We build field instruments in small batches and sell them from a catalogue to fire services, forest offices and university labs.
They now ask for an unarmed flying-wing camera drone, to find fires, people and game by day and night where there is no airstrip.

1. Volume: 200 a year.
2. Payload: a steadied day-and-night camera unit of up to 1.5 kg. It must see from the horizon ahead to straight down, and out to either side.
3. Flight time: four hours on one charge of a 22.2 V lithium pack, which our customers' chargers serve.
4. Take-off mass: 7.5 kg, so that one person can lift it onto the catapult.
5. Size: no more than 3.1 m across when rigged. Taken down, each piece must fit on a load floor of 1.2 x 1.1 m. One person rigs it without tools.
6. Launch: from the catapult we already sell. It pulls forward from below the nose on a loose steel ring of 5 mm wire, at up to 4 g. The ring must drop off by itself.
7. Landing: in a clearing 80 m across between trees 10 m high, in a wind of 5 m/s, on rough grass or concrete. It must not depend on a pilot's skill, and the drone should fly again the same day.
8. Failure: if the main supply or the autopilot fails in the air, it must still come down at no more than 6 m/s, with nothing spinning.
9. Surroundings: -10 to 40 °C, dust and grit, and hours parked in the sun. It won't fly in rain.
10. Cost: no more than 4,000 euros to build, without cameras and radios.
11. Our shop: light work in sheet, wood, plastic and metal. We have no room for laminating large parts, and money for only a handful of moulds.

**Design reasoning**

**1. Loads come from the landing, not from flight**

I size for 8.7 kg, my estimate of the summed pieces, although the target is 7.5 kg. That is 85 N. The catapult asks 8.7 x 4 x 9.81 = 341 N at the hook. A landing at 4.9 m/s brings 0.5 x 8.7 x 4.9² = 104 J.

**2. Getting down between trees**

- A belly landing over 10 m trees, at a glide ratio of about 13, needs 130 m before it touches, plus the slide. The clearing has 80 m.
- A parachute opened at 40 m drifts 40 / 4.9 x 5 = 41 m, and needs no pilot.

I choose a bought 2.2 m canopy. With a drag coefficient of 1.5 it sinks at √(2 x 85 / (1.225 x 3.8 x 1.5)) = 4.9 m/s.

**3. Camera in front, propeller behind**

A 136 mm camera ball under the belly would reach 242 mm below the chord plane, lower than the landing pad's sole at 206. The camera therefore takes the nose, and the propeller goes to the tail.

The propeller's radius is 280 mm and its axis stands 206 mm above the ground, so rigid blades could strike. Each blade folds 92° aft on a steel sleeve. The motor gives 0.050 N m per ampere at 190 KV: 1.0 N m at 20 A, and 1.5 at 30 A for 10 s. I estimate that the propeller asks 1.0 N m at 16 m/s and 1.2 standing.

**4. A smooth wing without laminating**

Moulded laminate is lighter, but the shop can't make it. Injection moulds for panels over 900 mm long would break the cost limit. I form 0.5 mm polycarbonate over raised tools and hold it with plywood ribs and spruce stringers. The price is mass: the wing skins alone weigh about 2 x 1.08 m² x 0.45 mm x 1.2 = 1.2 kg. The skins are bonded at 50 °C, so that they stay taut in the sun.

**5. Carrying two swept wings through the fuselage**

The spars meet in a bend of 45°. A bent 42CrMo4 tube, 20 x 1 mm at 40 HRC, joins them. It yields at about 270 mm³ x 1,100 MPa = 297 N m. In a 35 g landing an outer panel of about 0.65 kg, at a lever of 0.8 m, asks 180 N m; my worst estimate is 210. A carbon centre spar of 22.5 x 20.1 mm would then see 210 N m / 406 mm³ = 517 MPa, which is close to what such tube carries. A hidden crack could drop a wing on people in a later flight, so this spar measures 24 x 20.1 mm: 210 N m / 690 mm³ = 304 MPa, for some 80 g more.

Each outer panel carries a 20 mm carbon joiner and a 6 mm incidence pin, which slide into the centre section. A printed spring strip latches it, and a fingernail lifts the strip.

**6. Stopping within a hand's depth**

A foam pad 99 mm deep should crush by about 55 mm, with a skid under the chin. The mean is 4.9² / (2 x 0.055 x 9.81) = 22 g. Foam stiffens as it closes, so I size fittings for 35 g. In a level landing, 34 mm remain under the hook and 47 under the camera drum.

The winglets end only 51 mm above the pad's sole, so the ground reaches them. They swing up about their front screws instead of breaking. Plywood bearers pass the pad's force into two side walls that run from the tail boom to the nose.

**7. Opening the parachute bay with the main supply dead**

A spring bolt holds the hatch's front, and a tongue hooks its rear. A servo with its own cell draws the bolt: 0.4 N m at 17 mm gives 24 N, against 6.6 N of spring and about 10 N of friction. An ejector spring adds 10 N x 36 mm = 0.36 J. The hatch flies off and pulls out the pilot parachute. A relay that drops out with the supply shorts the motor's phases and stops the propeller.

**8. Steadying the cameras**

The drum rolls ±150° and the ball tilts from 15° up to 105° down. Both use direct torque motors of 0.1 N m, 0.28 peak, since gear play would shake the picture. Bringing about 0.0023 kg m² to 200°/s in 0.1 s takes 0.08 N m. Four steel weights cancel 0.06 N m of imbalance from the tilt drive. Leads twist inside the hollow shafts, so no slip ring is needed.

Rubber dampers carry the unit up to 4 g; beyond that, metal snubbers do. The front roll bearing then sees about 1.25 kN at 35 g. A 6803 would be only just inside its static rating of roughly 1.3 kN, and as 35 g is a guess, that margin is too thin even at 1.1 kg. A 6903 therefore sits in front, rated at roughly 2.3 kN. The rear bearing sees about 0.95 kN and stays a 6803. Both drives are built alike.

**9. Steering with two surfaces**

Each elevon needs about 0.3 N m at 25 m/s. Its servo gives 0.8 x 28 / 22 = 1.0 N m at the hinge, and 0.5 continuously. An aramid strip is both hinge and seal.

**10. Battery, balance and wiring**

The 25 Ah pack weighs 2.6 kg and sits at y = 516, in mm forward of the tail face. That puts the balance point near y = 480, about 45 mm ahead of the neutral point. An arming plug in the right flank cuts every drive but the hatch's from outside. The battery's heavy leads run outside the right side wall, most signals outside the left. The camera's leads end in one plug.

**Making 200 a year**

- Wing and fuselage skins, elevon shells, hatch and parachute tray: formed polycarbonate, trimmed or routed.
- Frame, ribs and centre stringers: laser-cut wood with tabs and notches, so that the pieces locate each other. Panel stringers are sawn.
- Small shaped fittings: sintered PA12, which needs no tools.
- Moulds only for nose cone, drum, blade, belly pad and skid.
- Camera drives: turned aluminium, with bearing seats cut in one chucking where possible. Yoke: milled.
- Bought: carbon tubes, motors, servos, bearings, electronics except the power board, cameras, canopies and battery.

**Assembly and service**

1. Slot bulkheads and floors together; slide in side walls and tail webs; fit boards and harness.
2. Thread the ribs onto the spars, and bond frame and spars into the lower skin.
3. Cap the spars, close the upper skin and tape the seams.
4. Build the panels on one master root, so that any panel fits any centre section.
5. Fit motor, camera unit, tray, battery, parachutes and hatch; then panels and propeller. The arming plug goes in last.

The battery lifts out through the hatch once its plug is pulled, its straps are open and the bridle is moved aside; the parachute stays packed. Two screws release the pad. Four release the camera unit, two of them under the collar plate.

**Check against the brief**

1. Volume: to be tested on the first batch.
2. Payload: view met, as a tilt from 15° up to 105° down spans the horizon and straight down, and ±150° of roll both sides; steadiness to be tested. The unit is estimated at 1.1 kg. At 1.5 kg the balance moves about 20 mm forward and the battery has no room to move aft, and a 35 g landing would overload the rear roll bearing: 0.14 kN more at the ball, 94 mm ahead of bearings 23 mm apart, brings it to 0.95 + 0.14 x 94 / 23 = 1.5 kN, against roughly 1.3. Missed at that mass. Before release the battery bay must reach 9.1 x 20 / 2.6 = 70 mm further aft, the bulkhead behind it must move too, electronics and parachute must get back the room this takes, and the roll drive must find room for a larger rear bearing.
3. Four hours: missed by my estimate. Flight at 15 m/s takes 85 N / 13 x 15 / 0.6 = 163 W, and the electronics 18; 555 Wh then lasts about three hours. With the 1.5 kg unit and a tenth of the charge kept back, four ask 4 x (163 x 9.1 / 8.7 + 18) / 0.9 = 838 Wh: a pack of 37.7 Ah in the same 2.6 kg. Whether such cells can be bought, their size and their charging have to be worked out before release. The supply is 22.2 V: met.
4. Mass: missed, at an estimated 8.7 kg. The skins and their wooden frame are the cause. An outside shop could laminate lighter shells, but the six skins need six more moulds, beyond the brief's handful. Their price has to be worked out, and whether they save 8.7 - 7.5 = 1.2 kg, or 1.6 with the 1.5 kg camera unit. Before release: will the buyer pay for them, or take 8.7 kg, and 9.1 with that unit?
5. Size: met, at 2.81 m across against 3.1. The panel with its joiner takes 1.08 x 0.74 m, and the centre section 1.07 x 0.93 m with the blades open, on a floor of 1.2 x 1.1. Rigging needs no tools, as panels, strips and arming plug go in by hand: met.
6. Catapult: the hook's 8 mm mouth takes the ring, and is open to the rear; shedding to be tested. At 4 g the outer hook bolts press on the 3 mm keel with √(114² + 217²) = 245 N, or 20 MPa; birch plywood bears about 45: met.
7. Landing: missed in a wind of 5 m/s, as the bridle can't be released on the ground; the rest is to be tested. After the first stroke the aircraft rocks back and its tail may strike; I haven't worked out that blow, and must before release. On the ground, a wind of 5 m/s still pulls the open canopy with 0.5 x 1.225 x 5² x 3.8 x 1.5 = 87 N, more than the aircraft weighs, and can drag it away: the bridle needs a release that opens at touchdown. Flying again the same day means repacking the canopy and perhaps changing the pad; the time for it is to be measured. The bearings need a check after hard landings.
8. Failure: 4.9 m/s by calculation, against 6; to be tested with the canopy and the relay. If only the autopilot fails, the relay stays open: the motor controller must then brake the propeller when its signal stops, which has to be set and tried too.
9. Heat, cold and grit: to be tested. The panel latch has 0.8 mm of play for them.
10. Cost: not costed; the parts list must be priced against the 4,000 euros before release. Formed skins, laser-cut wood and few moulds serve it.
11. Shop limits: met, with five moulds besides ten simple forming tools. Only narrow glass tapes and the aramid hinge strips are laid by hand.

One more trade-off: slow flight at 12 m/s needs an estimated 13° of the elevons' 20°.

None of the changes named above for release is in the model yet: it still has the 6803 rear roll bearing, the shorter battery bay with its bulkhead, the 25 Ah pack, the formed skins and a bridle that can't be released.

design.py (build123d, millimetres) builds the pieces and their assembly, and ends with product, the parts list, where each made piece names the folder of its shop programs. Its other words: bodies: what moves as one, the first standing still; joins: how the copies of a body hold; joints: a tree, each at 0 in the pose drawn; after: joints that move first; holds_by: the pair that keeps a setting, or hand, or load; lifts_off: kept on by its weight, or free to be pulled out; stops: copies that meet at the end of a range; loops: pins that close a linkage; followers: pushed along until they touch; springs: their two ends; cables: drawn only; order: each copy with the way it comes from, and how far; show: about six seconds of the product at work; flexes: a piece that bends as the hinge; in_place: wound, tied or threaded where it sits; yearly: how many are made in a year; spec: the ratings, loads, sizes and flows of such a product; turn: leaves its place by turning; aside: pushed off its place meanwhile; drives: what moves each axis; tools: tool points with their payload; balances: it walks, flies, swims or balances. Part 1 of 5:

FILE: design.py
"""Unarmed flying wing with a stabilised camera nose, a folding pusher propeller and a parachute bay."""
import functools
import math

from build123d import *


# Datum: centre line, tail face of the fuselage, chord plane. x runs to the right tip, y to the nose.
# Skins, and pieces that follow the fuselage skin, are built about this datum.
CHORD_Z = 206  # chord plane above the floor, when the aircraft stands on its landing pad
BOND, FILM, EDGE_PLAY = 0.1, 0.04, 0.08  # glue lines inside and outside the skins, and the play at their trimmed edges

# Wing
LEAD_Y, LEAD_SWEEP = 832, 25.2
TRAIL_Y, TRAIL_SWEEP = 308, 15.4
SEAM_X, SEAM_GAP, TIP_X = 465, 0.5, 1397
SHEET, SKIN = 0.5, 0.45
TAPE_T, TAPE_LAP = 0.15, 12  # glass cloth under the paint laps each seam of the skins
UPPER, LOWER = 1, -1
RIGHT, LEFT = 1, -1
STATIONS = (0, 0.5, 2.5, 5, 10, 20, 30, 40, 50, 60, 65, 70, 75, 80, 90, 100)  # per cent of the chord
ORDINATES = {UPPER: (0, 1.05, 2.35, 3.35, 4.7, 6.1, 6.35, 5.75, 4.6, 3.15, 2.5, 2.02, 1.7, 1.42, 0.86, 0.3),  # reflexed section, 10% thick
             LOWER: (0, 0.8, 1.7, 2.3, 3.05, 3.7, 3.98, 3.9, 3.7, 3.5, 3.34, 3.05, 2.65, 2.18, 1.24, 0.3)}
FAIRING = [(200, 0, 1), (165, 2, 1.01), (130, 7, 1.04), (102, 12, 1.08), (75, 17, 1.12), (45, 21, 1.12)]  # x, nose drawn forward, thickening
BLEND, BLEND_YS, BLEND_ROWS, BLEND_DIP = {UPPER: 16, LOWER: 12}, (290, 790), 25, 0.35  # between wing and fuselage

# Fuselage rows: y, half width, height, depth, fullness above and below
NOSE_Y = 824
FUSELAGE = [(0, 45, 45, 45, 2, 2), (60, 46.5, 46, 48, 2, 2), (135, 54, 49, 64, 2.05, 2.1), (214, 68, 53, 88, 2.1, 2.2),
            (287, 82, 56, 103, 2.15, 2.7), (380, 90, 59, 106, 2.2, 2.9), (470, 92, 60, 106, 2.2, 3), (560, 88, 59, 106, 2.3, 3),
            (650, 81, 57, 104, 2.4, 3), (740, 71, 53, 91, 2.4, 2.5), (NOSE_Y, 61, 47, 72, 2, 2)]

# Spars
SPAR_Y, SPAR_Z, SPAR_SWEEP = 676, 4, 22.5
SPAR_D, SPAR_BORE, SPAR_END_X = 22, 20.1, 1256
CENTRE_SPAR_D, SPAR_START = 24, 47  # 304 MPa where it leaves the knuckle, in the worst landing
UNDER_SPAR = SPAR_Z - CENTRE_SPAR_D / 2 - BOND
TIP_SPAR_X, TIP_SPAR_BORE, TIP_SPIGOT = 1215, 19, (20, 1.2)  # carries the spar on to the tip block; length and wall of the block's spigot
JOINER_D, JOINER_BORE, JOINER_IN, JOINER_OUT = 20, 17, 150, 180
KNUCKLE_WALL, KNUCKLE_R, KNUCKLE_LEG, KNUCKLE_HRC = 1, 110, 80, 40  # yields at 300 N m; 4 g asks 70, a level landing 180 and the worst 210
REAR_OFFSET, REAR_Z, REAR_D, REAR_BORE = 170, -2, 8, 6.1  # the rear tube lies this far behind the spar
PIN_D, PIN_L = 6, 60
LEAD_OFFSET, LEAD_HOLE = 32, 10  # way of the servo lead behind the spar
COAX_OFFSET, COAX_HOLE = 194, 7

RIBS = {"Side rib": (100, 2), "Inner rib": (245, 1.5), "Catch rib": (390, 2), "Seam rib": (SEAM_X - 3, 3),
        "Root rib": (SEAM_X, 3), "Socket rib": (546, 2), "Joiner rib": (700, 1.5), "Break rib": (862, 1.5),
        "Inner servo rib": (1020, 1.5), "Outer servo rib": (1150, 1.5), "Spar end rib": (1245, 1.5)}
RIB_WINDOWS, RIB_RIM = (6, 16.5, 26, 47, 54, 61, 68, 75, 82), 4.5  # lightening holes in per cent of the chord, and the wood left round them
# Stringers, in per cent of the chord. They stand 25 to 65 apart under the upper skin, which then doesn't buckle in flight.
# The skins are bonded at 50 C, so that they stay taut on the wood in the sun.
STRINGER_T, STRINGER_H, STRINGER_PLAY = 2, 6, 0.05
CENTRE_STRINGERS = {UPPER: (11, 22, 32, 41, 50, 58, 66, 79), LOWER: (22, 41, 58)}
PANEL_STRINGERS = {UPPER: (11, 22, 35, 44, 53, 63), LOWER: (22, 35, 53)}
SHORT_STRINGER = (LOWER, 53)  # ends at the servo well
HINGE_SPAR, NOSE_STRIP_W, NOSE_STRIP_NOTCH = 74, 10, 4  # the notches of both set each rib's station and incidence
RIB_DOUBLER_YS, RIB_DOUBLER_T = (392, 515), 4  # spreads the rear ear's load along the side rib
TIP_BLOCK, TIP_RIM, WINGLET_T = 7.5, 1.2, 2.5
WINGLET = [(172, 5), (110, 19), (-76, 28), (-92, 12), (-127, -155), (-45, -155), (172, -8)]  # y, z
WINGLET_SLIT = ((-43.5, -60.5), 38, 3, 79)  # middle, length, width, angle
# The ground knocks each winglet up about its front screw, against 5 N m of friction, until its lower edge lies flat, at 34 degrees.
# The tip's load then goes through that screw into the tip spar. The screws are nylon, and shear in a blow from the side
WINGLET_SCREWS, WINGLET_HOLE, WINGLET_THROW, WINGLET_WASHER, WAVE_GAP = [(124, 3), (10, -1)], 4.3, 40, (12, 1), 0.7

# Elevons
ELEVON_X0, ELEVON_X1, HINGE_LINE = 872, 1340, 76.5
ELEVON_GAP, HINGE_GAP, ELEVON_BEVEL, ELEVON_THROW, DRAFT = 2.2, 0.8, 30, 20, 4
STRIP_W, STRIP_T = 14, 0.3
LINK_X, HORN_PIN, HORN_T = 1085, (-2, -28), 2.5  # linkage under the wing
HORN_RIB_L, HORN_RIB_T = 50, 4  # carries the horn's force into both skins of the elevon
SERVO_AT, ARM_L, ARM_T = (70, -5), 22, 2.5  # ahead of and below the hinge
SERVO_L, SERVO_T, SERVO_H, SERVO_END, SERVO_NECK = 30, 10, 35, 7, 4
LUG_L, LUG_W, LUG_T, LUG_X = 7, 8, 2, -14
LUG_HOLES = [(LUG_X, -SERVO_END - 4), (LUG_X, SERVO_L - SERVO_END + 4)]
WELL_AT, WELL, COVER, COVER_PITCH, COVER_T = (-17, 78), (54, 54), (74, 74), 64, 0.5
WELL_FLAT = (40, 60)  # per cent of the chord
CLEVIS_W, CLEVIS_H, CLEVIS_L, CLEVIS_SLOT, ROD_L = 8, 6, 19, 2.9, 50

# Joint strips and aerial stubs
LATCH_AT, LATCH_TURN, LATCH_SIZE, LATCH_T, LATCH_RIM = (461, 414), 3, (182, 35), 4, 6
LATCH_FIELD, LATCH_SLOPE = 0.4, 0.14  # depth of the sunk field; fall of the wing under the strip
LATCH_HOLLOW = (3.5, 1.4)  # rim and roof of the hollow under the bonded half
BARB, BARB_DEPTH, NAIL_NICK = (12, 14), 5, (9, 2)  # barb, and a nick under the strip that slopes into its ramp
BARB_PLAY, BARB_LEAD_IN = 0.8, 1  # 40 K of cold takes 0.35 of the play, and leaves the rest for grit
TAB_X, TAB_SPAN, TAB_RISE, TAB_T = 431, 58, 18, 3
STUB_X, STUB_Z, STUB_WALL = 444, -1, 0.9
STUB = [(290, 0), (265, 8.5), (240, 13.5), (205, 17), (124, 17)]  # y, radius
CAP_D, CAP_END, CAP_SPIGOT, AERIAL_D, AERIAL_L = 28, 50, 12, 8, 85
COAX_SLOT = (228, 36, 6)  # y, length, width

# Frame of the fuselage
PLY = 3
AFT_Y, BAY_Y, MID_Y, FRONT_Y = 150, 255, 410, 640.2  # rear faces of the bulkheads
WALL_X, WALL_TOP, WALL_NOSE_ZS = 49, -13, (-38, 16)  # the side walls run in one piece from the aft bulkhead to the nose
WALL_STEP_YS, WALL_STEP_Z = (226, 262, 306), -68  # their lower edge leaves the skin, runs level through the bay bulkhead, and comes down on the deck
WALL_WINDOWS = [(298, -46, 48, 28), (373, -59, 58, 30), (468, -61, 48, 24), (600, -58, 52, 32), (684, -42, 44, 36), (783, -14, 28, 34)]  # y, z, length, height
WEB_X, WEB_T, WEB_WINDOWS = 20, 2, [(45, 0, 46), (108, -4, 54)]  # webs from the motor through the aft bulkhead into the bay bulkhead; y, z, diameter
WEB_ZS, WEB_TAB, WEB_NECK = (-58, 20), (-58, -46), (230, -39)  # in the aft bulkhead, in the bay bulkhead, and under the parachute tray
FLOOR_Z, SHELF_Z, TAB_W = -88, -52, 12
FLOOR_TABS, DECK_TABS, SHELF_TABS = (-38, 38), (-18, 18), (-9, 9)
# The swept wing's pitching moment in landing presses on each rear ear with up to 690 N, and lifts the spar against its cap.
EAR_Z = {MID_Y: (-13, -2), FRONT_Y: (-19, UNDER_SPAR)}  # ears that reach into the side ribs
EAR_SHOULDER, EAR_DOUBLER = 8, (80, -45, 25)  # top of the rear ear beside the rib; inner edge, foot and top of its two doublers
SPAR_CAP_X, SPAR_CAP = WALL_X + 1.5 * PLY, (12, -32, 26)  # width and foot of its legs, and its top
HORN_X, HORN_TOP = 46, 22  # horns of the mid bulkhead, which steady the bridle eyes
KEEL_Y, KEEL_TOP, KEEL_TAB = 578, -62, (-68, -62)
HOOK_T, HOOK_BOLTS, HOOK_SLOT, WASHER_T = 4, [(y, -77) for y in (656, 678, 700)], (690, 50, 6), 0.8
PAD_Y, PAD_SIZE, PAD_TOP, SOLE_Y, SOLE = 468, (70, 116), -100, 462, (52, 92)  # its round front sheds the catapult's ring
SHOE_T, SHOE_SCREWS, POST_D, POST_SPIGOT = 1.2, [(0, PAD_Y - 68), (0, PAD_Y + 68)], 11, 6  # pad and shoe are changed together
BEARER_YS, BEARER_HALF = range(431, 516, 21), 54  # carry the pad's 1600 N to the side walls
SKID_Y, SKID_ZS, SKID_SIZE, SKID_SOLE, SKID_GAP = 776, (-176, -72), (102, 46), (92, 36), (14, 18, -98)  # the catapult's line runs between its legs
CHIN_YS, CHIN_T, CHIN_TOP = {"Rear": SKID_Y - 12, "Front": SKID_Y + 12}, 2, -46  # formers that carry the skid's 690 N to the side walls
BATTERY, BATTERY_Y = (92, 206, 68), 516  # this brings the balance point to about y = 480, 11% of the mean chord ahead of the neutral point
STRAP_YS, STRAP_W, STRAP_T, STRAP_SLOT = (452, 565), 20, 1.2, (-28, -23)  # the slots in the side walls lie just under the top of the pack
TRAY_YS, TRAY_HALF, TRAY_Z, TRAY_WALL = (228, 407), (39, 51), (-38, 24), 0.5
TRAY_POSTS = [(0, 270), (-36, 386), (36, 386)]
PACK_TOP, DROGUE, DROGUE_Y, DROGUE_TOP = 35, (56, 120, 9), 326, 33  # the pilot parachute lies folded in a hollow of the pack
# Each rear leg of the bridle pulls 525 N on an eye just under the rim. Its post and tie end on bushes in the side wall: 680 N at most, 19 MPa on the wood.
EYE_AT, EYE_D, EYE_T, EYE_FEET, EYE_BARS, EYE_TAB = (424, 32), 9, 3, [(424, -38), (510, -38)], (10, 6), (6, 18)
BUSH_D, BUSH_NECK, BUSH_FLANGE, EYE_WASHER = 12, 8, (17, 1.2), (12, 1)
BOARD_AT, BOARD, BOARD_T, BOARD_PITCH, SPACER_L = (0, 314), (92, 64), 1.6, (82, 54), 3
POLES, HEAVY_Y, PILOT_PLUG = (20.4, 27.6), 15.5, (-19.5, 27.5)  # plugs on the board
CAMERA_PLUG, VIDEO_PLUG, TAP_PLUG = (-41, -1.5), (-41, 11), (-41, -19)
PILOT_AT, PILOT, PILOT_TRAY, GEL, GEL_PITCH = (-9, 377), (40, 40, 14), (40, 40), (10, 5), 30  # 5 to the left of the way of the XT60 supply plug
ESC_Y, ESC = 193, (36, 76, 15)
RELAY_AT, RELAY = (172, -17), (14, 28, 20)  # on the right tail web
RADIO_Y, RADIO_Z, RADIO = 560, 6, (12, 60, 28)
FIN_T, FIN_L, FIN_FOOT, FIN_LEAN = 1.5, 64, -52, 20  # stands in the airstream under the left wing root, and sheds the transmitter's 4 W at a rise of 15 K
GNSS_YZ, GNSS, SENSOR_YZ, SENSOR, HOSE_HOLE = (722, 14), (24, 40, 12), (674, 5), (8, 22, 16), 4.5  # on the left side rib, within reach of the hatch
SOCKET_AT, SOCKET, PLUG_H = (598, -14), (11, 21, 16), 10  # XT90 pair of the battery, on the right side wall
ARMING_AT, ARMING_WELL, ARMING_GRIP = (78, 548, -58), 24, 14  # XT90 pair in the right flank, under the wing
FUSE_Z, FUSE = -3, (44, 14, 14)  # on the front bulkhead, with its cover and bolts straight under the hatch
TRIGGER_AT, TRIGGER = (745, -14), (12, 40, 24)
MODULE_PLUG_AT, MODULE_SOCKET = (748, -24), (12, 22, 18)
BATTERY_PAD, FOAM_R, HANDLE_RISE, BATTERY_VENTS = (76, 48, 11.6), 3, 32, [(-20, -54), (20, -54)]  # two pads ahead of the pack, squeezed by 2, take up 5 of tolerance in its length
WALL_HOLE, MID_SLOT, FRONT_SLOT = (72, -18), (62, -57), (61, -38)  # ways of the harness through the bulkheads
PROBE_X, PROBE_Y, PROBE_Z, PROBE_D, PROBE_L = -215, 690, -75, 6, 130  # its tip stands 90 ahead of the leading edge

# Hatch and collar plate
HATCH = [(189, 39), (240, 50), (300, 59), (408, 66), (500, 64), (620, 56), (700, 45), (740, 37)]  # y, half width
HATCH_T, HATCH_PLAY, HATCH_LAP, HATCH_BULGE, HATCH_CORNERS = 0.8, 0.2, 2.5, 8, (10, 20)
# A carbon spine and four bows keep the hatch on its seal. The spine is bonded only at its rear, so that the hatch can grow in the sun
SPINE_D, SPINE_BORE, SPINE_Z, SPINE_YS, SPINE_SEAT, SPINE_PLAY = 14, 13, 45, (214, 696), (20, 1.2), 0.1
BOW_YS, BOW_T, BOW_END, BOW_RING = {"First": 290, "Second": 390, "Third": 490, "Fourth": 590}, 2, 4, 2.5
# Sections along the hatch's opening: inward from its edge, height over the skin's inner face, and rounding
COAMING = [(-5, -0.12, 0), (0.25, -0.12, 0), (0.25, 0.4, 0), (2.2, 0.4, 1), (2.2, -2.2, 0), (6.7, -2.2, 0.9), (6.7, -3.4, 0), (0.6, -3.4, 0), (-0.6, -1.2, 0), (-5, -1.2, 0)]
COAMING_YS, SEAL_IN, SEAL = (MID_Y + PLY / 2, 720), 2.5, (4, 4)  # joint and front end; the seal is squeezed by 1.2, with 12 N in all
COLLAR_YS, COLLAR_HALF, COLLAR_T, COLLAR_GAP = (731, NOSE_Y - 0.5), 53, 1.6, 1.5
COLLAR_SCREWS = [(x, y) for x in (-44, 44) for y in (745, 803)]
LATCH_WELL = (27, 785)  # half width and front of the opening under the collar plate
# Release: a spring bolt holds the hatch's front and a tongue its rear. The servo or a thumbnail draws the bolt, and the ejector throws the hatch
# up into the wind. It unhooks and flies off, and by its lanyard draws the pilot parachute, which draws the canopy: 20 N at 12 m/s on a pack of 3 N.
BOLT_AT, LATCH_THROW = (-11, 764, 34), 70  # axis of the latch servo
BOLT_W, BOLT_YS, BOLT_ZS, BOLT_TRAVEL, BOLT_BITE, BOLT_PLAY = 16, (733, 776), (40, 48), 6.5, 4, 0.3
BOLT_LUG, BOLT_PIN, BOLT_PIN_Y, THUMB, THUMB_Y = (5, 758.8, 6), (2, 20), 754, (8, 7), 748.5  # the thumb slide lies flush in the collar plate
BOLT_COIL, BOLT_SEAT_Y, GUIDE_T = (0.5, 4.5, 18, 30), 760, 2.5  # wire, outside, turns, free length: 3.5 to 6.6 N
EJECTOR_Y, EJECTOR_TOP, EJECTOR_D, EJECTOR_HEAD, EJECTOR_GUIDE, EJECTOR_STROKE = 712, 50.5, 9, (13, 3), 14, 36
EJECTOR_COIL, EJECTOR_COIL_L = (0.9, 12, 19, 99), 36  # 14 to 6 N: 0.36 J, of which lifting the hatch clear takes 0.27
TONGUE_W, TONGUE_RS, TONGUE_TIP, TONGUE_FOOT, HATCH_THROW = 20, (4.4, 7.6), 4.5, (36, 30), 75
SEAT_W, SEAT_NOSE, SEAT_DEPTH, SEAT_LAP = 28, 2.2, 3.6, 1.4  # ahead of and below the hatch's rear edge

# Motor and propeller
PLATE_T, PLATE_D, PLATE_SCREW_R, MOTOR_SCREW_R, VENT_R, VENT_D = 3, 88, 39, 15, 27, 13
VENT_ANGLES, PHASE_R, PHASE_ANGLES, GROMMET = range(-30, 211, 40), 23.5, (250, 270, 290), (3.6, 6, 7.8)  # each phase lead is held 5.7 inside the can
COWL_D, COWL_L, COWL_T = 87, 24, 1.2
TAIL_RING_L, TAIL_FLOOR, TAIL_SEAT_Z = 9, 2, 35
BELL_D, BELL_YS, BELL_CAP, BELL_BOSS = 70, (-8, -34), 7, 5
HUB_D, HUB_H, HUB_W, HUB_L, HUB_BORE, HUB_SCREW_R = 32, 16, 18, 80, 6, 10.5
PIVOT_R, ROOT_R, ROOT_T, ROOT_PLAY, PROP_TURN = 32, 9, 9.6, 0.2, 13
SLEEVE_D, FLOOR_PLAY, BLADE_FOLD = 6, 0.3, (-3, 92)  # the blade swings on a steel sleeve: 14 MPa at 4200 rpm, and 9 in eye and neck
# 22 x 12 inches: at full throttle it asks 1.2 N m standing and 1.0 at 16 m/s
BLADE = [(30, 38, 38, 3.4), (60, 45, 28, 3.4), (100, 44, 20, 3), (140, 39, 16, 2.4), (180, 32, 13, 1.8),
         (210, 24, 11.5, 1.3), (233, 15, 10.5, 0.8), (248, 6, 10, 0.3)]  # from the pivot, chord, angle, crown
BLADE_EDGE, BLADE_LEAD = 0.9, 0.6  # blunt edges
SHANK = [(6, 9.2, 0, 0.3, 15), (12, 10, 19, 0.4, 11), (15, 15, 35, 1, 7), (20, 24, 41, 2, 4)]  # the same, and the thickness of the edges
ROOT_GROOVE = (3, 2, 17)  # width, floor and end of the grooves that core out the root

# Camera module: a fixed cone, a rolling drum and a tilting ball
ROLL_Z, TILT_Y, ROLL_THROW, TILT_THROW = -12, 954, 150, (-105, 15)
CONE_YS, CONE_R, CONE_BACK = (NOSE_Y, 884.5), 60.5, 3.5
DRUM_YS, DRUM_RS, DRUM_EDGE, DRUM_MOUTH, DRUM_SLOT = (887, 986), (92, 80), 2.6, 63, (41, 895)
DRUM_SEAM = (0.8, 0.3)  # width and depth of the line along its top
WALL, CONE_WALL, SHELL, RING_SEAT = 1.6, 1.2, 0.9, 6  # moulded and sintered walls
BALL_R, BALL_FLAT, BALL_FACE, BALL_SEAT = 68, 52, 54, 3
MOUNT_PITCH, DAMPER_R, DAMPER, DAMPER_HEAD = 50, 50, (15, 15), (9, 1.2)  # room behind the cone for the heads of the dampers' screws
# The dampers alone carry the camera up to 4 g. Beyond that four snubbers stop it, with 370 N at 35 g, before the drum meets the cone.
SNUBBER_R, SNUBBER_D, SNUBBER_NECK, SNUBBER_HOLE, SNUBBER_PLAY, SNUBBER_TAP = 36, 10, 5, 6.5, 0.4, 10
SNUBBER_PAD, SNUBBER_SEAT = 1, (13, 5)  # thickness of the soft washers; width and thickness of the spigot's floor there
SPIGOT_R, SPIGOT_L, SPIGOT_WALL, SPIGOT_FLOOR, SPIGOT_PLAY, SPIGOT_KEY = 46.3, 23, 1.6, 2.5, 0.2, (4, 1.6)  # the module plugs into the nose bulkhead
NOSE_FLANGE, LOCK_Y, LOCK_R, LOCK_ANGLES, ACCESS_D = 3, 810, 50, (65, 115, 245, 295), 9  # four radial screws, reached from below and from under the collar plate
CARRIER_T, SPIDER_T, SPIDER_R = 4, 1.5, 74
STOP_R, ROLL_PIN, ROLL_PIN_HOLE, TILT_PIN, TILT_PIN_HOLE = 30, (5, 20), 4.97, (3, 10), 2.98  # pins that end the travel
YOKE_HALF, YOKE_T, YOKE_H, YOKE_ARM_T, YOKE_REBATE, YOKE_SCREW_Z = 54, 8, 38, 5, 1, 11
YOKE_WINDOW, CONTROL_Y, CONTROL_PITCH = (-52, 26, 18), -53, 30.5
TILT_STOP = (20, 45)  # radius and angle of the stop pin
CRADLE_XS, CRADLE_BACK, CRADLE_T, CRADLE_R, CRADLE_CHEEK, CRADLE_TAB = (-44, 32), -34, 3, 3, 40, (32, 40, -14)
LENS_X, LENS_Z, LENS_FRONT, WINDOW_D, WINDOW_T, GYRO_X = -9, 19, 50, 33, 1.5, 17
BALL_SCREWS = [(LENS_X - 9, -21), (LENS_X + 9, -21)]
CAMERA_SCREWS = [(LENS_X + dx, z) for z in (LENS_Z, -LENS_Z) for dx in (-10, 10)]
IDLER, IDLER_LIP = (12, 18, 4), 16  # bearing 6701: bore, outside, width
WEIGHT_R, WEIGHT_T, WEIGHT_COUNT, WEIGHT_GAP, WEIGHT_SCREWS = 25, 2, 4, 14, [(0, -17), (0, 17)]  # 1.5 kg mm each against the tilt drive; washers trim the rest

# Direct drive, the same for roll and tilt; z runs from the rear face of the housing to the output
STATOR_D, STATOR_BORE, STACK_Z, STACK_L, WINDING_L, ROTOR_D, ROTOR_L = 40, 25.5, 6.5, 8, 15.2, 24.7, 12
BEARING, FRONT_BEARING, SEAT_PLAY = (17, 26, 5), (17, 30, 7), 0.03  # 6803 at the rear and 6903 in front, set in retaining compound
BEARING_ZS, RACE_D, LIP_D, DISTANCE_L = (-3, 19), 19.5, 22.5, 2.5
HOUSING_D, HOUSING_L, FLANGE_D, FLANGE_T, FLANGE_SCREW_R = 43, 27.2, 57, 5, 25
CAP_T, CAP_SPIGOT_L, CAP_HUB_D, CAP_HUB_Z = 2.5, 2, 30, -5
SHAFT_BORE, SHAFT_END, OUTPUT_D, OUTPUT_ZS, OUTPUT_SCREW_R, PILOT_D, PILOT_L = 12, -8.5, 32, (28, 32), 12.5, 16, 3.5
CAP_ANGLES, MOUNT_ANGLES, READER_ANGLES, READER_R, LEAD_R = (60, 180, 300), (0, 120, 240), (-50, 50), 17.5, 17.2
READER_Z, LEAD_D = -10.6, 3.4

CLEAR = {2: 2.4, 2.5: 2.9, 3: 3.4, 4: 4.5}  # clearance holes
ON_FACE = (Align.CENTER, Align.CENTER, Align.MIN)
UNDER_FACE = (Align.CENTER, Align.CENTER, Align.MAX)
LEVEL = Location((0, 0, CHORD_Z))


# ---------------------------------------------------------------- lines and places

def tan(angle):
    return math.tan(math.radians(angle))


def polar(radius, angle):
    return radius * math.cos(math.radians(angle)), radius * math.sin(math.radians(angle))


def circle_of(radius, angles=(45, 135, 225, 315)):
    return [polar(radius, a) for a in angles]


def square_of(across, along=None):
    return [(i * across / 2, j * (along or across) / 2) for i in (-1, 1) for j in (-1, 1)]


def frame(origin, x=(1, 0, 0), z=(0, 0, 1)):
    z = Vector(z).normalized()
    return Plane(origin, x_dir=Vector(x) - z * Vector(x).dot(z), z_dir=z).location


def across(y, z=0):
    """Upright across the fuselage: own x to the right, own y up, own z aft."""
    return frame((0, y, z), z=(0, -1, 0))


def chordwise(x, y=0, z=0):
    """Upright along the chord: own x forward, own y up, own z to the right."""
    return frame((x, y, z), (0, 1, 0), (1, 0, 0))


def twin(place, flip="x"):
    """The same place on the left, for a piece that is symmetric, or mirrored, along its own axis flip."""
    plane = Plane(place)
    origin, x, z = (Vector(-v.X, v.Y, v.Z) for v in (plane.origin, plane.x_dir, plane.z_dir))
    return frame(origin, -x if flip == "x" else x, -z if flip == "z" else z)


def seen_from(place, shape):
    return shape.moved(place.inverse())


def spot(place, *point):
    return (place * Location(point)).position


def hand(part, side):
    """The right-hand piece, or its mirror image."""
    with BuildPart() as piece:
        add(part)
        if side == LEFT:
            mirror(about=Plane.YZ, mode=Mode.REPLACE)
    return piece.part


def lead(x):
    return LEAD_Y - abs(x) * tan(LEAD_SWEEP)


def trail(x):
    return TRAIL_Y - abs(x) * tan(TRAIL_SWEEP)


def spar_y(x):
    return SPAR_Y - abs(x) * tan(SPAR_SWEEP)


def on_wing(x, station, side):
    """A point of the outer face, at a station in per cent of the chord."""
    k = max(i for i, s in enumerate(STATIONS[:-1]) if s <= station)
    (s0, s1), (h0, h1), chord = STATIONS[k:k + 2], ORDINATES[side][k:k + 2], lead(x) - trail(x)
    return Vector(x, lead(x) - chord * station / 100, side * chord * (h0 + (h1 - h0) * (station - s0) / (s1 - s0)) / 100)


def ruling(x, station):
    """The y of a line of constant per cent of the chord, which is straight on the wing."""
    return lead(x) - (lead(x) - trail(x)) * station / 100


def along_ruling(station):
    """Upright on that line: own x runs outboard from the centre line, own y up."""
    out = Vector(1, ruling(1, station) - ruling(0, station))
    return frame((0, ruling(0, station), 0), out, out.cross(Vector(0, 0, 1)))


def over(x, y, side):
    return on_wing(x, 100 * (lead(x) - y) / (lead(x) - trail(x)), side)


def flat_of_wing(side, front=HINGE_LINE, rear=100):
    """The wing is flat behind the hinge line, and under the servos; the normal points out of the wing."""
    a, b, c = on_wing(ELEVON_X0, front, side), on_wing(ELEVON_X1, front, side), on_wing(ELEVON_X0, rear, side)
    return Plane(a, x_dir=b - a, z_dir=(c - a).cross(b - a) * side)


def along_spar(x, behind=0, z=SPAR_Z):
    """On the spar line, or a line behind it; own z runs outboard and own y is up."""
    out = Vector(*polar(1, -SPAR_SWEEP))
    return frame((x, spar_y(x) - behind, z), Vector(0, 0, 1).cross(out), out)


def row_at(y):
    """The fuselage's row at y, on curves that pass through the given rows and never overshoot them."""
    rates = [[(v - u) / (b[0] - a[0]) for u, v in zip(a, b)] for a, b in zip(FUSELAGE, FUSELAGE[1:])]
    slopes = [rates[0], *([2 * p * q / (p + q) if p * q > 0 else 0 for p, q in zip(a, b)] for a, b in zip(rates, rates[1:])), rates[-1]]
    k = max([0] + [i for i, row in enumerate(FUSELAGE[:-1]) if row[0] <= y])
    h = FUSELAGE[k + 1][0] - FUSELAGE[k][0]
    t = (y - FUSELAGE[k][0]) / h
    return [(1 + 2 * t) * (1 - t) ** 2 * a + t * (1 - t) ** 2 * h * p + t * t * (3 - 2 * t) * b + t * t * (t - 1) * h * q
            for a, b, p, q in zip(FUSELAGE[k], FUSELAGE[k + 1], slopes[k], slopes[k + 1])]


def hull_z(x, y, side):
    _, half, high, deep, n_up, n_down = row_at(y)
    size, n = (high, n_up) if side == UPPER else (deep, n_down)
    return side * size * (1 - (abs(x) / half) ** n) ** (1 / n)


def hull_x(y, z):
    _, half, high, deep, n_up, n_down = row_at(y)
    size, n = (high, n_up) if z > 0 else (deep, n_down)
    return half * (1 - (abs(z) / size) ** n) ** (1 / n)


def on_deck(x, y):
    """On top of the fuselage, with own z square to it."""
    normal = (hull_z(x - 0.5, y, UPPER) - hull_z(x + 0.5, y, UPPER), hull_z(x, y - 0.5, UPPER) - hull_z(x, y + 0.5, UPPER), 1)
    return frame((x, y, hull_z(x, y, UPPER)), z=normal)


TOP, UNDERSIDE, WELL_FACE = flat_of_wing(UPPER), flat_of_wing(LOWER), flat_of_wing(LOWER, *WELL_FLAT)
HINGE = TOP.location  # own x along the elevon hinge, own y forward
LINK = frame(on_wing(LINK_X, HINGE_LINE, UPPER), TOP.x_dir, Vector(0, 0, 1) - TOP.x_dir * TOP.x_dir.Z)
SERVO = LINK * Location((0, *SERVO_AT))
ARM_PIN = (SERVO_AT[0], SERVO_AT[1] - ARM_L)
ROD_SPAN = math.dist(ARM_PIN, HORN_PIN)
ROD = LINK * Location((0, *ARM_PIN), (math.degrees(math.atan2(ARM_PIN[1] - HORN_PIN[1], ARM_PIN[0] - HORN_PIN[0])), 0, 0))
CLEVISES = [ROD, ROD * Location((0, -ROD_SPAN, 0), (180, 0, 0))]
WELL_MIDDLE = spot(LINK, *WELL_AT, 0)
HATCHWAY = frame(over(WELL_MIDDLE.X, WELL_MIDDLE.Y, LOWER), TOP.x_dir, -WELL_FACE.z_dir)  # middle of the servo well, own z into the wing
LATCH = Location((*LATCH_AT, 0), (0, 0, LATCH_TURN))
BARB_AT = (RIBS["Catch rib"][0] - BARB[0] / 2 - BARB_PLAY, LATCH_AT[1] - 4)
STUB_AT = Location((STUB_X, 0, STUB_Z))
PROBE_AT = Location((PROBE_X, PROBE_Y, PROBE_Z))
BELLY_Z = hull_z(0, PAD_Y, LOWER)
POST_FOOT = BELLY_Z + SKIN + BOND
PAD_SEATS = [Location((x, y, BELLY_Z - FILM - SHOE_T), (180, 0, 0)) for x, y in SHOE_SCREWS]
HATCH_REAR = HATCH[0][0] - HATCH_BULGE
HATCH_AXIS = Location((0, HATCH_REAR, round(hull_z(0, HATCH_REAR, UPPER) + HATCH_PLAY, 2)))
ARMING = chordwise(*ARMING_AT)
FIN_SLOT = Location((FIN_T - RIBS["Side rib"][0], RADIO_Y, -22), (0, FIN_LEAN, 0))  # leans away from the belly
LOCKS = [frame((0, LOCK_Y, ROLL_Z), (0, 1, 0), (c, 0, s)) for c, s in circle_of(1, LOCK_ANGLES)]  # on the roll axis, own z outward
BOLT = frame(BOLT_AT, (0, 0, 1), (0, 1, 0))
MOTOR = across(-PLATE_T)
HUB = across(BELL_YS[1] - BELL_BOSS) * Location((0, 0, 0), (0, 0, -PROP_TURN))
BLADES = [HUB * Location((0, 0, HUB_H / 2), (0, 0, a)) * frame((PIVOT_R, 0, 0), z=(0, 1, 0)) for a in (0, 180)]
CARRIER_Y = NOSE_Y + CONE_BACK + DAMPER[1]
ROLL = frame((0, CARRIER_Y - FLANGE_T, ROLL_Z), z=(0, 1, 0))
YOKE_Y = CARRIER_Y - FLANGE_T + OUTPUT_ZS[1] + SPIDER_T
YOKE = frame((0, YOKE_Y, ROLL_Z), z=(0, 1, 0))
BALL = Location((0, TILT_Y, ROLL_Z))
TILT = BALL * frame((YOKE_HALF + YOKE_ARM_T + FLANGE_T, 0, 0), (0, 1, 0), (-1, 0, 0))
DRIVE_ARM = BALL * frame((YOKE_HALF, 0, 0), (0, 1, 0), (-1, 0, 0))
IDLER_ARM = BALL * chordwise(-YOKE_HALF)
TRUNNION = BALL * frame((CRADLE_XS[0], 0, 0), (0, 1, 0), (-1, 0, 0))
CONE = frame((0, NOSE_Y, ROLL_Z), z=(0, 1, 0))
ARM_ROOT = YOKE_Y - TILT_Y


# ---------------------------------------------------------------- outer bodies
# wall sets a body that far inside the skin's outer face (negative: outside it); past carries it beyond the chord plane.

def shut(edge, side, past):
    """Closes half a section along the chord plane."""
    first, last = edge @ 0, edge @ 1
    feet = [Vector(p.X, p.Y, -side * past) for p in (last, first)]
    corners = [last, *(f for f, p in zip(feet, (last, first)) if (f - p).length > 1e-6), first]
    return Wire([edge, *(Edge.make_line(p, q) for p, q in zip(corners, corners[1:]))])


def aerofoil(x, nose, tail, side, wall=0.0, swell=1):
    """One face of the wing section at x, from the nose to the tail."""
    chord, steps = nose - tail, [math.sqrt(s / 100) for s in STATIONS]
    points = [Vector(x, nose - chord * s / 100, side * chord * swell * h / 100) for s, h in zip(STATIONS, ORDINATES[side])]
    ways = [Vector(0, 0, points[1].Z - points[0].Z) / steps[1], (points[-1] - points[-2]) * 2 / (1 - steps[-2] ** 2)]
    edge = Edge.make_spline(points, ways, parameters=steps, scale=False)
    if not wall:
        return edge
    tangents = [ways[0].normalized(), *(edge.tangent_at(p) for p in points[1:-1]), ways[1].normalized()]
    points = [p + Vector(0, -1.1 * t.Z, t.Y) * side * wall for p, t in zip(points, tangents)]
    points[-1] += ways[1].normalized() * -wall
    return Edge.make_spline(points, ways, parameters=steps, scale=False)


def hoop(row, side, wall=0.0):
    """Half the fuselage's section, from right to left."""
    y, half, high, deep, n_up, n_down = row
    size, n = (high, n_up) if side == UPPER else (deep, n_down)
    rays = [polar(1, 15 * k) for k in range(13)]
    reach = [(abs(c) ** n + abs(s) ** n) ** (-1 / n) for c, s in rays]
    points = [Vector((half - wall) * r * c, y, side * (size - wall) * r * s) for (c, s), r in zip(rays, reach)]
    way = Vector(0, 0, side * size * math.pi / 12)
    return Edge.make_spline(points, [way, -way], parameters=list(range(13)), scale=False)


@functools.cache
def fuselage(side, wall=0.0, past=0.0):
    hull = Solid.make_loft([shut(hoop(row_at(-3 + (NOSE_Y + 6) * k / 40), side, wall), side, past) for k in range(41)])
    return hull if past else hull.split(Plane.XZ, Keep.BOTTOM).split(Plane.XZ.offset(-NOSE_Y), Keep.TOP)


@functools.cache
def wing(x0, x1, side, wall=0.0, past=0.0):
    return Solid.make_loft([shut(aerofoil(x, lead(x), trail(x), side, wall), side, past) for x in (x0, x1)], ruled=True)


def whole_wing(x0, x1, wall):
    sections = [[aerofoil(x, lead(x), trail(x), side, wall) for side in (UPPER, LOWER)] for x in (x0, x1)]
    return Solid.make_loft([Wire([a, Edge.make_line(a @ 1, b @ 1), b]) for a, b in sections], ruled=True)


@functools.cache
def fairing(side, wall, past):
    return Solid.make_loft([shut(aerofoil(x, lead(x) + ahead, trail(x), side, wall, swell), side, past) for x, ahead, swell in FAIRING])


def root_blend(side, wall):
    """Fills the corner between the right wing and the fuselage; its edges and ends dip under both."""
    sunk, sections = wall + BLEND_DIP, []
    root = fairing(side, sunk, 3)

    def on_root(x, y):
        return max((point for point, _ in root.find_intersection_points(Axis((x, y, 0), (0, 0, 1)))), key=lambda point: side * point.Z)

    def on_flank(z, y):
        _, half, high, deep, n_up, n_down = row_at(y)
        size, n = (high, n_up) if side == UPPER else (deep, n_down)
        return Vector((half - sunk) * (1 - (abs(z) / (size - sunk)) ** n) ** (1 / n), y, z)

    for k in range(BLEND_ROWS + 1):
        y, reach = BLEND_YS[0] + (BLEND_YS[1] - BLEND_YS[0]) * k / BLEND_ROWS, 0.6 + BLEND[side] * math.tanh(min(k / 2, (BLEND_ROWS - k) / 6))
        corner = on_flank(0, y)
        for _ in range(3):
            corner = on_flank(on_root(corner.X, y).Z, y)
        steep = math.asin((on_flank(corner.Z + side * 0.4 * reach, y) - corner).normalized().Z)
        reach += wall * math.tan(abs(steep) / 2)
        foot, top, inside = on_root(corner.X + reach, y), on_flank(corner.Z + reach * math.sin(steep), y), Vector(corner.X - reach - 5, y, side * 0.2)
        sections.append(Wire([Edge.make_bezier(foot, corner, top), Edge.make_line(top, inside), Edge.make_line(inside, foot)]))
    return Solid.make_loft(sections)


@functools.cache
def centre_body(side, wall=0.0, past=0.0):
    ends = 3 * bool(past)
    half = fairing(side, wall, past).fuse(wing(FAIRING[0][0], SEAM_X - SEAM_GAP + ends, side, wall, past))
    half = half.split(Plane.XZ.offset(-NOSE_Y + 0.5 - ends), Keep.TOP)
    blend = root_blend(side, wall)
    return fuselage(side, wall, past).fuse(half, half.mirror(Plane.YZ)).fuse(blend, blend.mirror(Plane.YZ))


@functools.cache
def panel_body(side, wall=0.0, past=0.0):
    """Half the outer panel, notched for the elevon; the notch's walls close the wing there."""
    ends, outlines = 3 * bool(past), []
    for z in (-12, 24):
        grow = wall + z * tan(DRAFT)
        x0, x1 = ELEVON_X0 - ELEVON_GAP - grow, ELEVON_X1 + ELEVON_GAP + grow
        fronts = [(x, on_wing(x, HINGE_LINE, UPPER).Y + 0.3 + 1.05 * grow, side * z) for x in (x0, x1)]
        outlines.append(Wire.make_polygon([*fronts, (x1, trail(x1) - 20, side * z), (x0, trail(x0) - 20, side * z)]))
    return wing(SEAM_X + SEAM_GAP - ends, TIP_X + ends, side, wall, past).cut(Solid.make_loft(outlines, ruled=True))


def hatch_outline(inset=0.0):
    rows = [(y + inset * ((k == 0) - (k == len(HATCH) - 1)), half - inset) for k, (y, half) in enumerate(HATCH)]
    with BuildSketch() as outline:
        with BuildLine():
            flanks = [Spline(*[(side * half, y) for y, half in rows]) for side in (RIGHT, LEFT)]
            ThreePointArc(flanks[0] @ 0, (0, rows[0][0] - HATCH_BULGE), flanks[1] @ 0)
            Line(flanks[0] @ 1, flanks[1] @ 1)
        make_face()
        for end, radius in zip((0, -1), HATCH_CORNERS):
            fillet(outline.vertices().group_by(Axis.Y)[end], radius - inset)
    return outline.sketch


def hatch_opening():
    with BuildSketch() as opening:
        add(hatch_outline(HATCH_LAP))
        with Locations((0, LATCH_WELL[1])):
            RectangleRounded(2 * LATCH_WELL[0], 80, 5, align=(Align.CENTER, Align.MAX))
        with Locations((0, HATCH_REAR + SEAT_LAP)):  # for the tongue
            RectangleRounded(TONGUE_W + 6, 20, 2.1, align=(Align.CENTER, Align.MIN))
    return opening.sketch


def upright(sketch, z0, z1):
    """A prism over a sketch that lies in the chord plane."""
    return Compound([Solid.extrude(face.moved(Location((0, 0, z0))), (0, 0, z1 - z0)) for face in sketch.faces()])


def block(x0, x1, y0, y1, z0, z1):
    return Solid.make_box(x1 - x0, y1 - y0, z1 - z0, Plane((x0, y0, z0)))


def revolved(profile):
    """A ring or disc about z from its section, as (radius, z) corners."""
    with BuildPart() as part:
        with BuildSketch(Plane.XZ):
            with BuildLine():
                Polyline(*profile, close=True)
            make_face()
        revolve(axis=Axis.Z)
    return part.part


def ring(bore, outside, z0, z1):
    return revolved([(bore / 2, z0), (outside / 2, z0), (outside / 2, z1), (bore / 2, z1)])


def plate(sketch, thickness):
    """A flat piece, half of it to each side of z = 0."""
    with BuildPart() as part:
        extrude(sketch, amount=thickness / 2, dir=(0, 0, 1), both=True)
    return part.part


# ---------------------------------------------------------------- skins

def barb_slots():
    with BuildSketch() as slots:
        with Locations(*[(side * (BARB_AT[0] - 0.5), BARB_AT[1]) for side in (RIGHT, LEFT)]):
            RectangleRounded(BARB[0] + 2 * BARB_PLAY + 1.4, BARB[1] + 5, 2.1)
    return slots.sketch


def belly_slots():
    with BuildSketch() as slots:  # for cooling air, the launch hook, the aerial leads and the airspeed hoses
        with Locations(*[(x, ESC_Y + 22) for x in (-12, 0, 12)]):
            SlotOverall(36, 6, rotation=90)
        with Locations(((PLY + HOOK_T) / 2, HOOK_SLOT[0])):
            SlotOverall(*HOOK_SLOT[1:], rotation=90)
        with Locations((STUB_X, COAX_SLOT[0]), (-STUB_X, COAX_SLOT[0])):
            SlotOverall(*COAX_SLOT[1:], rotation=90)
        with Locations((PROBE_X, PROBE_Y - 10)):
            SlotOverall(16, 6, rotation=90)
    return slots.sketch


def fin_slot():
    with BuildSketch() as slot:
        SlotOverall(FIN_L + 5, 4.5, rotation=90)
    return slot.sketch


def servo_well():
    with BuildSketch() as well:
        with Locations(Location((HATCHWAY.position.X, HATCHWAY.position.Y, 0), math.degrees(math.atan2(TOP.x_dir.Y, TOP.x_dir.X)))):
            RectangleRounded(*WELL, 4)
    return well.sketch


COVER_SCREWS = [HATCHWAY * Location((x, y, -COVER_T - 0.05), (180, 0, 0)) for x, y in square_of(COVER_PITCH)]


def trimmed_skin(body, inside, side):
    """A formed half: its edges stand back from the chord plane, the nose and the tip."""
    with BuildPart() as skin:
        add(body)
        add(block(EDGE_PLAY - TIP_X, TIP_X - EDGE_PLAY, -NOSE_Y, NOSE_Y - EDGE_PLAY, *sorted((side * EDGE_PLAY, side * CHORD_Z))), mode=Mode.INTERSECT)
        add(inside, mode=Mode.SUBTRACT)
    return skin.part


def make_upper_centre_skin():
    with BuildPart() as skin:
        add(trimmed_skin(centre_body(UPPER), centre_body(UPPER, SKIN, 3), UPPER))
        add(upright(hatch_opening(), 15, 80), mode=Mode.SUBTRACT)
        add(upright(barb_slots(), 10, 40), mode=Mode.SUBTRACT)
        with Locations(*[on_deck(x, y) for x, y in COLLAR_SCREWS]):
            Cylinder(CLEAR[4] / 2, 6, mode=Mode.SUBTRACT)
        with Locations(*LOCKS[:2]):
            Cylinder(ACCESS_D / 2, 70, align=ON_FACE, mode=Mode.SUBTRACT)
    return skin.part


def make_lower_centre_skin():
    with BuildPart() as skin:
        add(trimmed_skin(centre_body(LOWER), centre_body(LOWER, SKIN, 3), LOWER))
        add(upright(belly_slots(), -140, -1), mode=Mode.SUBTRACT)
        add(upright(fin_slot(), -5, 5).moved(FIN_SLOT), mode=Mode.SUBTRACT)
        with Locations(*LOCKS[2:]):
            Cylinder(ACCESS_D / 2, 80, align=ON_FACE, mode=Mode.SUBTRACT)
        with Locations(ARMING):
            Cylinder(ARMING_WELL / 2, 30, mode=Mode.SUBTRACT)
        with Locations(*PAD_SEATS):
            Cylinder(CLEAR[4] / 2, 6, mode=Mode.SUBTRACT)
    return skin.part


@functools.cache
def panel_skin(side):
    with BuildPart() as skin:
        add(trimmed_skin(panel_body(side), panel_body(side, SKIN, 3), side))
        if side == LOWER:
            add(upright(servo_well(), -20, -1), mode=Mode.SUBTRACT)
            with Locations(*COVER_SCREWS):
                Cylinder(1.25, 6, mode=Mode.SUBTRACT)
    return skin.part


def make_upper_panel_skin(side):
    return hand(panel_skin(UPPER), side)


def make_lower_panel_skin(side):
    return hand(panel_skin(LOWER), side)


TAPES = {"centre nose": (lead, FAIRING[0][0], SEAM_X - 1), "centre trailing": (trail, 105, STUB_X - 20),
         "panel nose": (lead, SEAM_X + 1, TIP_X - 1), "panel trailing": (trail, SEAM_X + 1, ELEVON_X0 - 5)}  # edge, from x, to x
BOOM_TAPE_YS = (2, 275)


@functools.cache
def wing_tape(name):
    edge, x0, x1 = TAPES[name]
    with BuildSketch() as band:
        Polygon(*[(x, edge(x) + way * TAPE_LAP) for x, way in ((x0, -1), (x1, -1), (x1, 1), (x0, 1))], align=None)
    with BuildPart() as tape:
        add(whole_wing(x0 - 2, x1 + 2, -FILM - TAPE_T))
        add(upright(band.sketch, -30, 30), mode=Mode.INTERSECT)
        add(whole_wing(x0 - 4, x1 + 4, -FILM), mode=Mode.SUBTRACT)
    return tape.part


def make_wing_tape(name, side):
    return hand(wing_tape(name), side)


def make_boom_tape(side):
    def section(y):
        faces = [Edge.make_spline([Vector(hull_x(y, z) + off, y, z) for k in range(-3, 4) for z in [k * TAPE_LAP / 3]]) for off in (FILM, FILM + TAPE_T)]
        return Wire([*faces, *(Edge.make_line(faces[0] @ end, faces[1] @ end) for end in (0, 1))])

    y0, y1 = BOOM_TAPE_YS
    return hand(Solid.make_loft([section(y0 + (y1 - y0) * k / 14) for k in range(15)]), side)

# ---------------------------------------------------------------- ribs, stringers and spars

CENTRE_RIBS, PANEL_RIBS = list(RIBS)[:4], list(RIBS)[4:]


def inside_of_wing(x, side):
    return fairing(side, SKIN, 3) if x < FAIRING[0][0] else wing(FAIRING[0][0] - 1, TIP_X + 3, side, SKIN, 3)


@functools.cache
def crest(x, station, side):
    """The height of a stringer's outer edge, just inside the skin."""
    half = STRINGER_T / 2 / Plane(along_ruling(station)).x_dir.X
    heights = [max(side * p.Z for p, _ in inside_of_wing(x, side).find_intersection_points(Axis((x, ruling(x, station) + dy, 0), (0, 0, 1)))) for dy in (-half, half)]
    return side * (min(heights) - STRINGER_PLAY)


@functools.cache
def nose_y(x):
    """The front edge of a nose strip, just inside both skins."""
    return min(max(p.Y for p, _ in inside_of_wing(x, side).find_intersection_points(Axis((x, 0, side * STRINGER_T / 2), (0, 1, 0)))) for side in (UPPER, LOWER)) - STRINGER_PLAY


def crossing(station, through, thickness):
    """Width of the notch in a sheet of this thickness for another that passes through at the sweep of a station."""
    way = Plane(along_ruling(station)).x_dir
    return (through + thickness * abs(way.Y)) / way.X + 2 * STRINGER_PLAY


def stringer_span(side, station):
    return SEAM_X + 0.8, sum(RIBS["Inner servo rib"]) + 2 if (side, station) == SHORT_STRINGER else TIP_X - TIP_BLOCK - 1.2


def stringer_at(side, station):
    """A stringer of the panel starts here; own x runs along it."""
    a, b = (Vector(x, ruling(x, station), crest(x, station, side) - side * STRINGER_H / 2) for x in stringer_span(side, station))
    return frame(a, b - a, Plane(along_ruling(station)).z_dir)


def make_panel_stringer(station, side=UPPER):
    x0, x1 = stringer_span(side, station)
    with BuildPart() as stringer:
        Box(round((x1 - x0) / Plane(along_ruling(station)).x_dir.X), STRINGER_H, STRINGER_T, align=(Align.MIN, Align.CENTER, Align.CENTER))
    return stringer.part


def make_centre_stringer(side, station):
    """Straight under the wing, and swelling with the fairing."""
    run, x0, knee = 1 / Plane(along_ruling(station)).x_dir.X, RIBS["Side rib"][0] + 0.5, FAIRING[0][0]
    *swell, end = [Vector(x * run, crest(x, station, side)) for x in (x0, 115, 130, 148, 165, 182, knee, SEAM_X - 0.8)]
    deep = Vector(0, side * STRINGER_H)
    with BuildSketch() as stringer:
        with BuildLine():
            Spline(*swell)
            Polyline(swell[-1], end, end - deep, swell[-1] - deep)
            Spline(*[point - deep for point in swell])
            Line(swell[0], swell[0] - deep)
        make_face()
    return plate(stringer.sketch, STRINGER_T)


def hinge_spar_middle(x):
    return (crest(x, HINGE_SPAR, UPPER) + crest(x, HINGE_SPAR, LOWER)) / 2


def make_hinge_spar():
    """A web between the skins that backs the elevon's hinge, halved into each rib."""
    run, ends = 1 / Plane(along_ruling(HINGE_SPAR)).x_dir.X, (SEAM_X + 0.4, TIP_X - TIP_BLOCK - 0.4)
    with BuildSketch() as web:
        Polygon(*[(x * run, crest(x, HINGE_SPAR, side)) for side in (LOWER, UPPER) for x in ends[::-side]], align=None)
        for x0, thickness in (RIBS[name] for name in PANEL_RIBS):
            x = x0 + thickness / 2
            with Locations((x * run, hinge_spar_middle(x))):
                Rectangle(crossing(HINGE_SPAR, thickness, STRINGER_T), 30, align=(Align.CENTER, Align.MAX), mode=Mode.SUBTRACT)
    return plate(web.sketch, STRINGER_T)


def nose_strip(xs, ribs):
    """Lies in the chord plane behind the seam of the leading edge, notched for each rib."""
    *swell, end = [Vector(x, nose_y(x)) for x in xs]
    wide = Vector(0, NOSE_STRIP_W)
    with BuildSketch() as strip:
        with BuildLine():
            if len(swell) > 1:
                Spline(*swell)
                Spline(*[point - wide for point in swell])
            Polyline(swell[-1], end, end - wide, swell[-1] - wide)
            Line(swell[0], swell[0] - wide)
        make_face()
        for x0, thickness in (RIBS[name] for name in ribs):
            x = x0 + thickness / 2
            with Locations((x, nose_y(x) - NOSE_STRIP_W + NOSE_STRIP_NOTCH)):
                Rectangle(thickness + 0.15, 20, align=(Align.CENTER, Align.MAX), mode=Mode.SUBTRACT)
    return plate(strip.sketch, STRINGER_T)


def make_centre_nose_strip():
    return nose_strip((RIBS["Side rib"][0], 115, 130, 148, 165, 182, FAIRING[0][0], SEAM_X - 0.2), CENTRE_RIBS)


def make_panel_nose_strip():
    return nose_strip((SEAM_X + 0.2, TIP_X - TIP_BLOCK - BOND), PANEL_RIBS)


def rib_notches(name):
    """y, z of the floor, width and side of each notch in a rib."""
    x0, thickness = RIBS[name]
    x, centre = x0 + thickness / 2, name in CENTRE_RIBS
    floors = [(station, crest(x, station, side) - side * (STRINGER_H + STRINGER_PLAY), side) for side, stations in (CENTRE_STRINGERS if centre else PANEL_STRINGERS).items()
              for station in stations if centre or x < stringer_span(side, station)[1]]
    floors += [] if centre else [(HINGE_SPAR, hinge_spar_middle(x) - STRINGER_PLAY, UPPER)]
    return [(ruling(x, station), z, crossing(station, STRINGER_T, thickness), side) for station, z, side in floors]


def rib_face(x0, x1, wall):
    """The section that fits inside the skins from x0 to x1: own x forward, own y up."""
    ahead, swell = next(((a, s) for x, a, s in FAIRING if x == x1), (0, 1))
    a, b = (seen_from(chordwise(0), aerofoil(0, lead(x1) + ahead, trail(x0), side, wall, swell)) for side in (UPPER, LOWER))
    return Face(Wire([b.reversed(), a, Edge.make_line(a @ 1, b @ 1)]))


def rib_end(x):
    """Ribs end ahead of the elevon's notch, or where the wing gets too thin."""
    return on_wing(x, HINGE_LINE, UPPER).Y + 2 if ELEVON_X0 < x < ELEVON_X1 else on_wing(x, 92, UPPER).Y


def rib_bore(diameter, thickness):
    """Half axes of the hole through which a swept tube passes."""
    return diameter / 2 / polar(1, SPAR_SWEEP)[0] + thickness / 2 * tan(SPAR_SWEEP) + 0.05, diameter / 2 + 0.05


def ear_notch(y):
    """The rear ear is three plies thick."""
    with BuildSketch() as notch:
        with Locations((y + PLY / 2, EAR_Z[y][1])):
            Rectangle((3 if y == MID_Y else 1) * PLY + 0.15, 40, align=(Align.CENTER, Align.MAX))
    return notch.sketch


def make_rib(name):
    x0, thickness = RIBS[name]
    x = x0 + thickness / 2
    with BuildSketch() as rib:
        add(rib_face(x0, x0 + thickness, SKIN + BOND))
        with Locations((rib_end(x0), 0)):
            Rectangle(600, 100, align=(Align.MIN, Align.CENTER), mode=Mode.INTERSECT)
        notches, taken = rib_notches(name), []
        for y, z, width, side in notches:
            with Locations((y, z + side * 15)):
                Rectangle(width, 30, mode=Mode.SUBTRACT)
        with Locations((nose_y(x) - NOSE_STRIP_W + NOSE_STRIP_NOTCH - STRINGER_PLAY, 0)):
            Rectangle(30, STRINGER_T + 0.15, align=(Align.MIN, Align.CENTER), mode=Mode.SUBTRACT)
        spar = CENTRE_SPAR_D if name in CENTRE_RIBS else SPAR_D
        for behind, z, d, end in ((0, SPAR_Z, spar, SPAR_END_X), (REAR_OFFSET, REAR_Z, REAR_D, RIBS["Joiner rib"][0]), (LEAD_OFFSET, SPAR_Z, LEAD_HOLE, LINK_X)):
            if x < end:
                with Locations((spar_y(x) - behind, z)):
                    Ellipse(*rib_bore(d, thickness), mode=Mode.SUBTRACT)
                taken.append((spar_y(x) - behind, d / 2 + 1))
        if x < STUB_X:
            with Locations((spar_y(x) - COAX_OFFSET, REAR_Z)):
                Circle(COAX_HOLE / 2, mode=Mode.SUBTRACT)
            taken.append((spar_y(x) - COAX_OFFSET, COAX_HOLE / 2))
        if name == "Side rib":
            for y in EAR_Z:
                add(ear_notch(y), mode=Mode.SUBTRACT)
            with Locations(SENSOR_YZ):
                Circle(HOSE_HOLE / 2, mode=Mode.SUBTRACT)
            taken += [(GNSS_YZ[0], GNSS[1] / 2 - RIB_RIM), (SENSOR_YZ[0], SENSOR[1] / 2), ((RIB_DOUBLER_YS[0] + FRONT_Y) / 2, (FRONT_Y - RIB_DOUBLER_YS[0]) / 2)]
        for station in RIB_WINDOWS:
            top, bottom = on_wing(x, station, UPPER), on_wing(x, station, LOWER)
            to_notch = min(math.dist((y, z), (top.Y, (top.Z + bottom.Z) / 2)) for y, z, *_ in notches)
            radius = math.floor(min((top.Z - bottom.Z) / 2, to_notch, nose_y(x) - NOSE_STRIP_W + NOSE_STRIP_NOTCH - top.Y) - RIB_RIM)
            if radius >= 3 and top.Y - radius - RIB_RIM > rib_end(x0) and all(abs(top.Y - y) > radius + r + 3 for y, r in taken):
                with Locations((top.Y, (top.Z + bottom.Z) / 2)):
                    Circle(radius, mode=Mode.SUBTRACT)
                taken.append((top.Y, radius))
    return plate(rib.sketch, thickness)


def make_rib_doubler():
    (x0, thickness), (y0, y1) = RIBS["Side rib"], RIB_DOUBLER_YS
    x = x0 - RIB_DOUBLER_T / 2
    with BuildSketch() as doubler:
        add(rib_face(x0, x0 + thickness, SKIN + 4 * BOND))
        with Locations(((y0 + y1) / 2, 0)):
            Rectangle(y1 - y0, 100, mode=Mode.INTERSECT)
        add(ear_notch(MID_Y), mode=Mode.SUBTRACT)
        for behind, d in ((REAR_OFFSET, REAR_D), (COAX_OFFSET, COAX_HOLE - 2)):
            with Locations((spar_y(x) - behind, REAR_Z)):
                Ellipse(*rib_bore(d, RIB_DOUBLER_T), mode=Mode.SUBTRACT)
    return plate(doubler.sketch, RIB_DOUBLER_T)


def make_tip_block(side):
    """A rim with posts, whose spigot is bonded into the tip spar."""
    x0, (length, wall), spigot = TIP_X - TIP_BLOCK, TIP_SPIGOT, TIP_SPAR_BORE - BOND
    (pivot, _), (guide, _) = WINGLET_SCREWS
    with BuildPart() as tip:
        with BuildSketch(Plane(chordwise(x0))):
            add(rib_face(x0, TIP_X, SKIN + BOND))
            with Locations((rib_end(x0), 0)):
                Rectangle(600, 100, align=(Align.MIN, Align.CENTER), mode=Mode.INTERSECT)
            with BuildSketch(mode=Mode.SUBTRACT):
                add(rib_face(x0, TIP_X, SKIN + BOND + TIP_RIM))
                with Locations((guide - 36, 0)):
                    Rectangle(600, 100, align=(Align.MIN, Align.CENTER), mode=Mode.INTERSECT)
                with Locations((guide, 0)):
                    Rectangle(12, 100, mode=Mode.SUBTRACT)
                with Locations((spar_y(x0) - JOINER_D / 2 - 3, 0)):
                    Rectangle(pivot + 6 - spar_y(x0) + JOINER_D / 2 + 3, 100, align=(Align.MIN, Align.CENTER), mode=Mode.SUBTRACT)
                with Locations(((guide + spar_y(x0)) / 2 - 4, 0)):
                    Rectangle(TIP_RIM, 100, mode=Mode.SUBTRACT)
            with Locations(*WINGLET_SCREWS):  # for the inserts
                Circle(2.5, mode=Mode.SUBTRACT)
        extrude(amount=TIP_BLOCK)
        with Locations(along_spar(x0)):
            with Locations((0, 0, -length)):
                Cylinder(spigot / 2, length + 4.5, align=ON_FACE)
            Cylinder(spigot / 2 - wall, 3 * length, mode=Mode.SUBTRACT)
    return hand(tip.part, side)


def make_winglet():
    (pivot, guide), (middle, length, width, lean) = (Vector(screw) for screw in WINGLET_SCREWS), WINGLET_SLIT
    start = math.degrees(math.atan2((guide - pivot).Y, (guide - pivot).X))
    with BuildSketch() as fin:
        Polygon(*WINGLET[::-1], align=None)
        fillet(fin.vertices(), 8)
        with Locations(pivot):
            Circle(WINGLET_HOLE / 2, mode=Mode.SUBTRACT)
            SlotArc(Edge.make_circle((guide - pivot).length, start_angle=start, end_angle=start + WINGLET_THROW), WINGLET_HOLE, mode=Mode.SUBTRACT)
        with Locations(middle):
            SlotOverall(length, width, rotation=lean, mode=Mode.SUBTRACT)
    return plate(fin.sketch, WINGLET_T)


def run_to(x0, x1):
    """Length along the spar between two stations of the span."""
    return (x1 - x0) / polar(1, SPAR_SWEEP)[0]
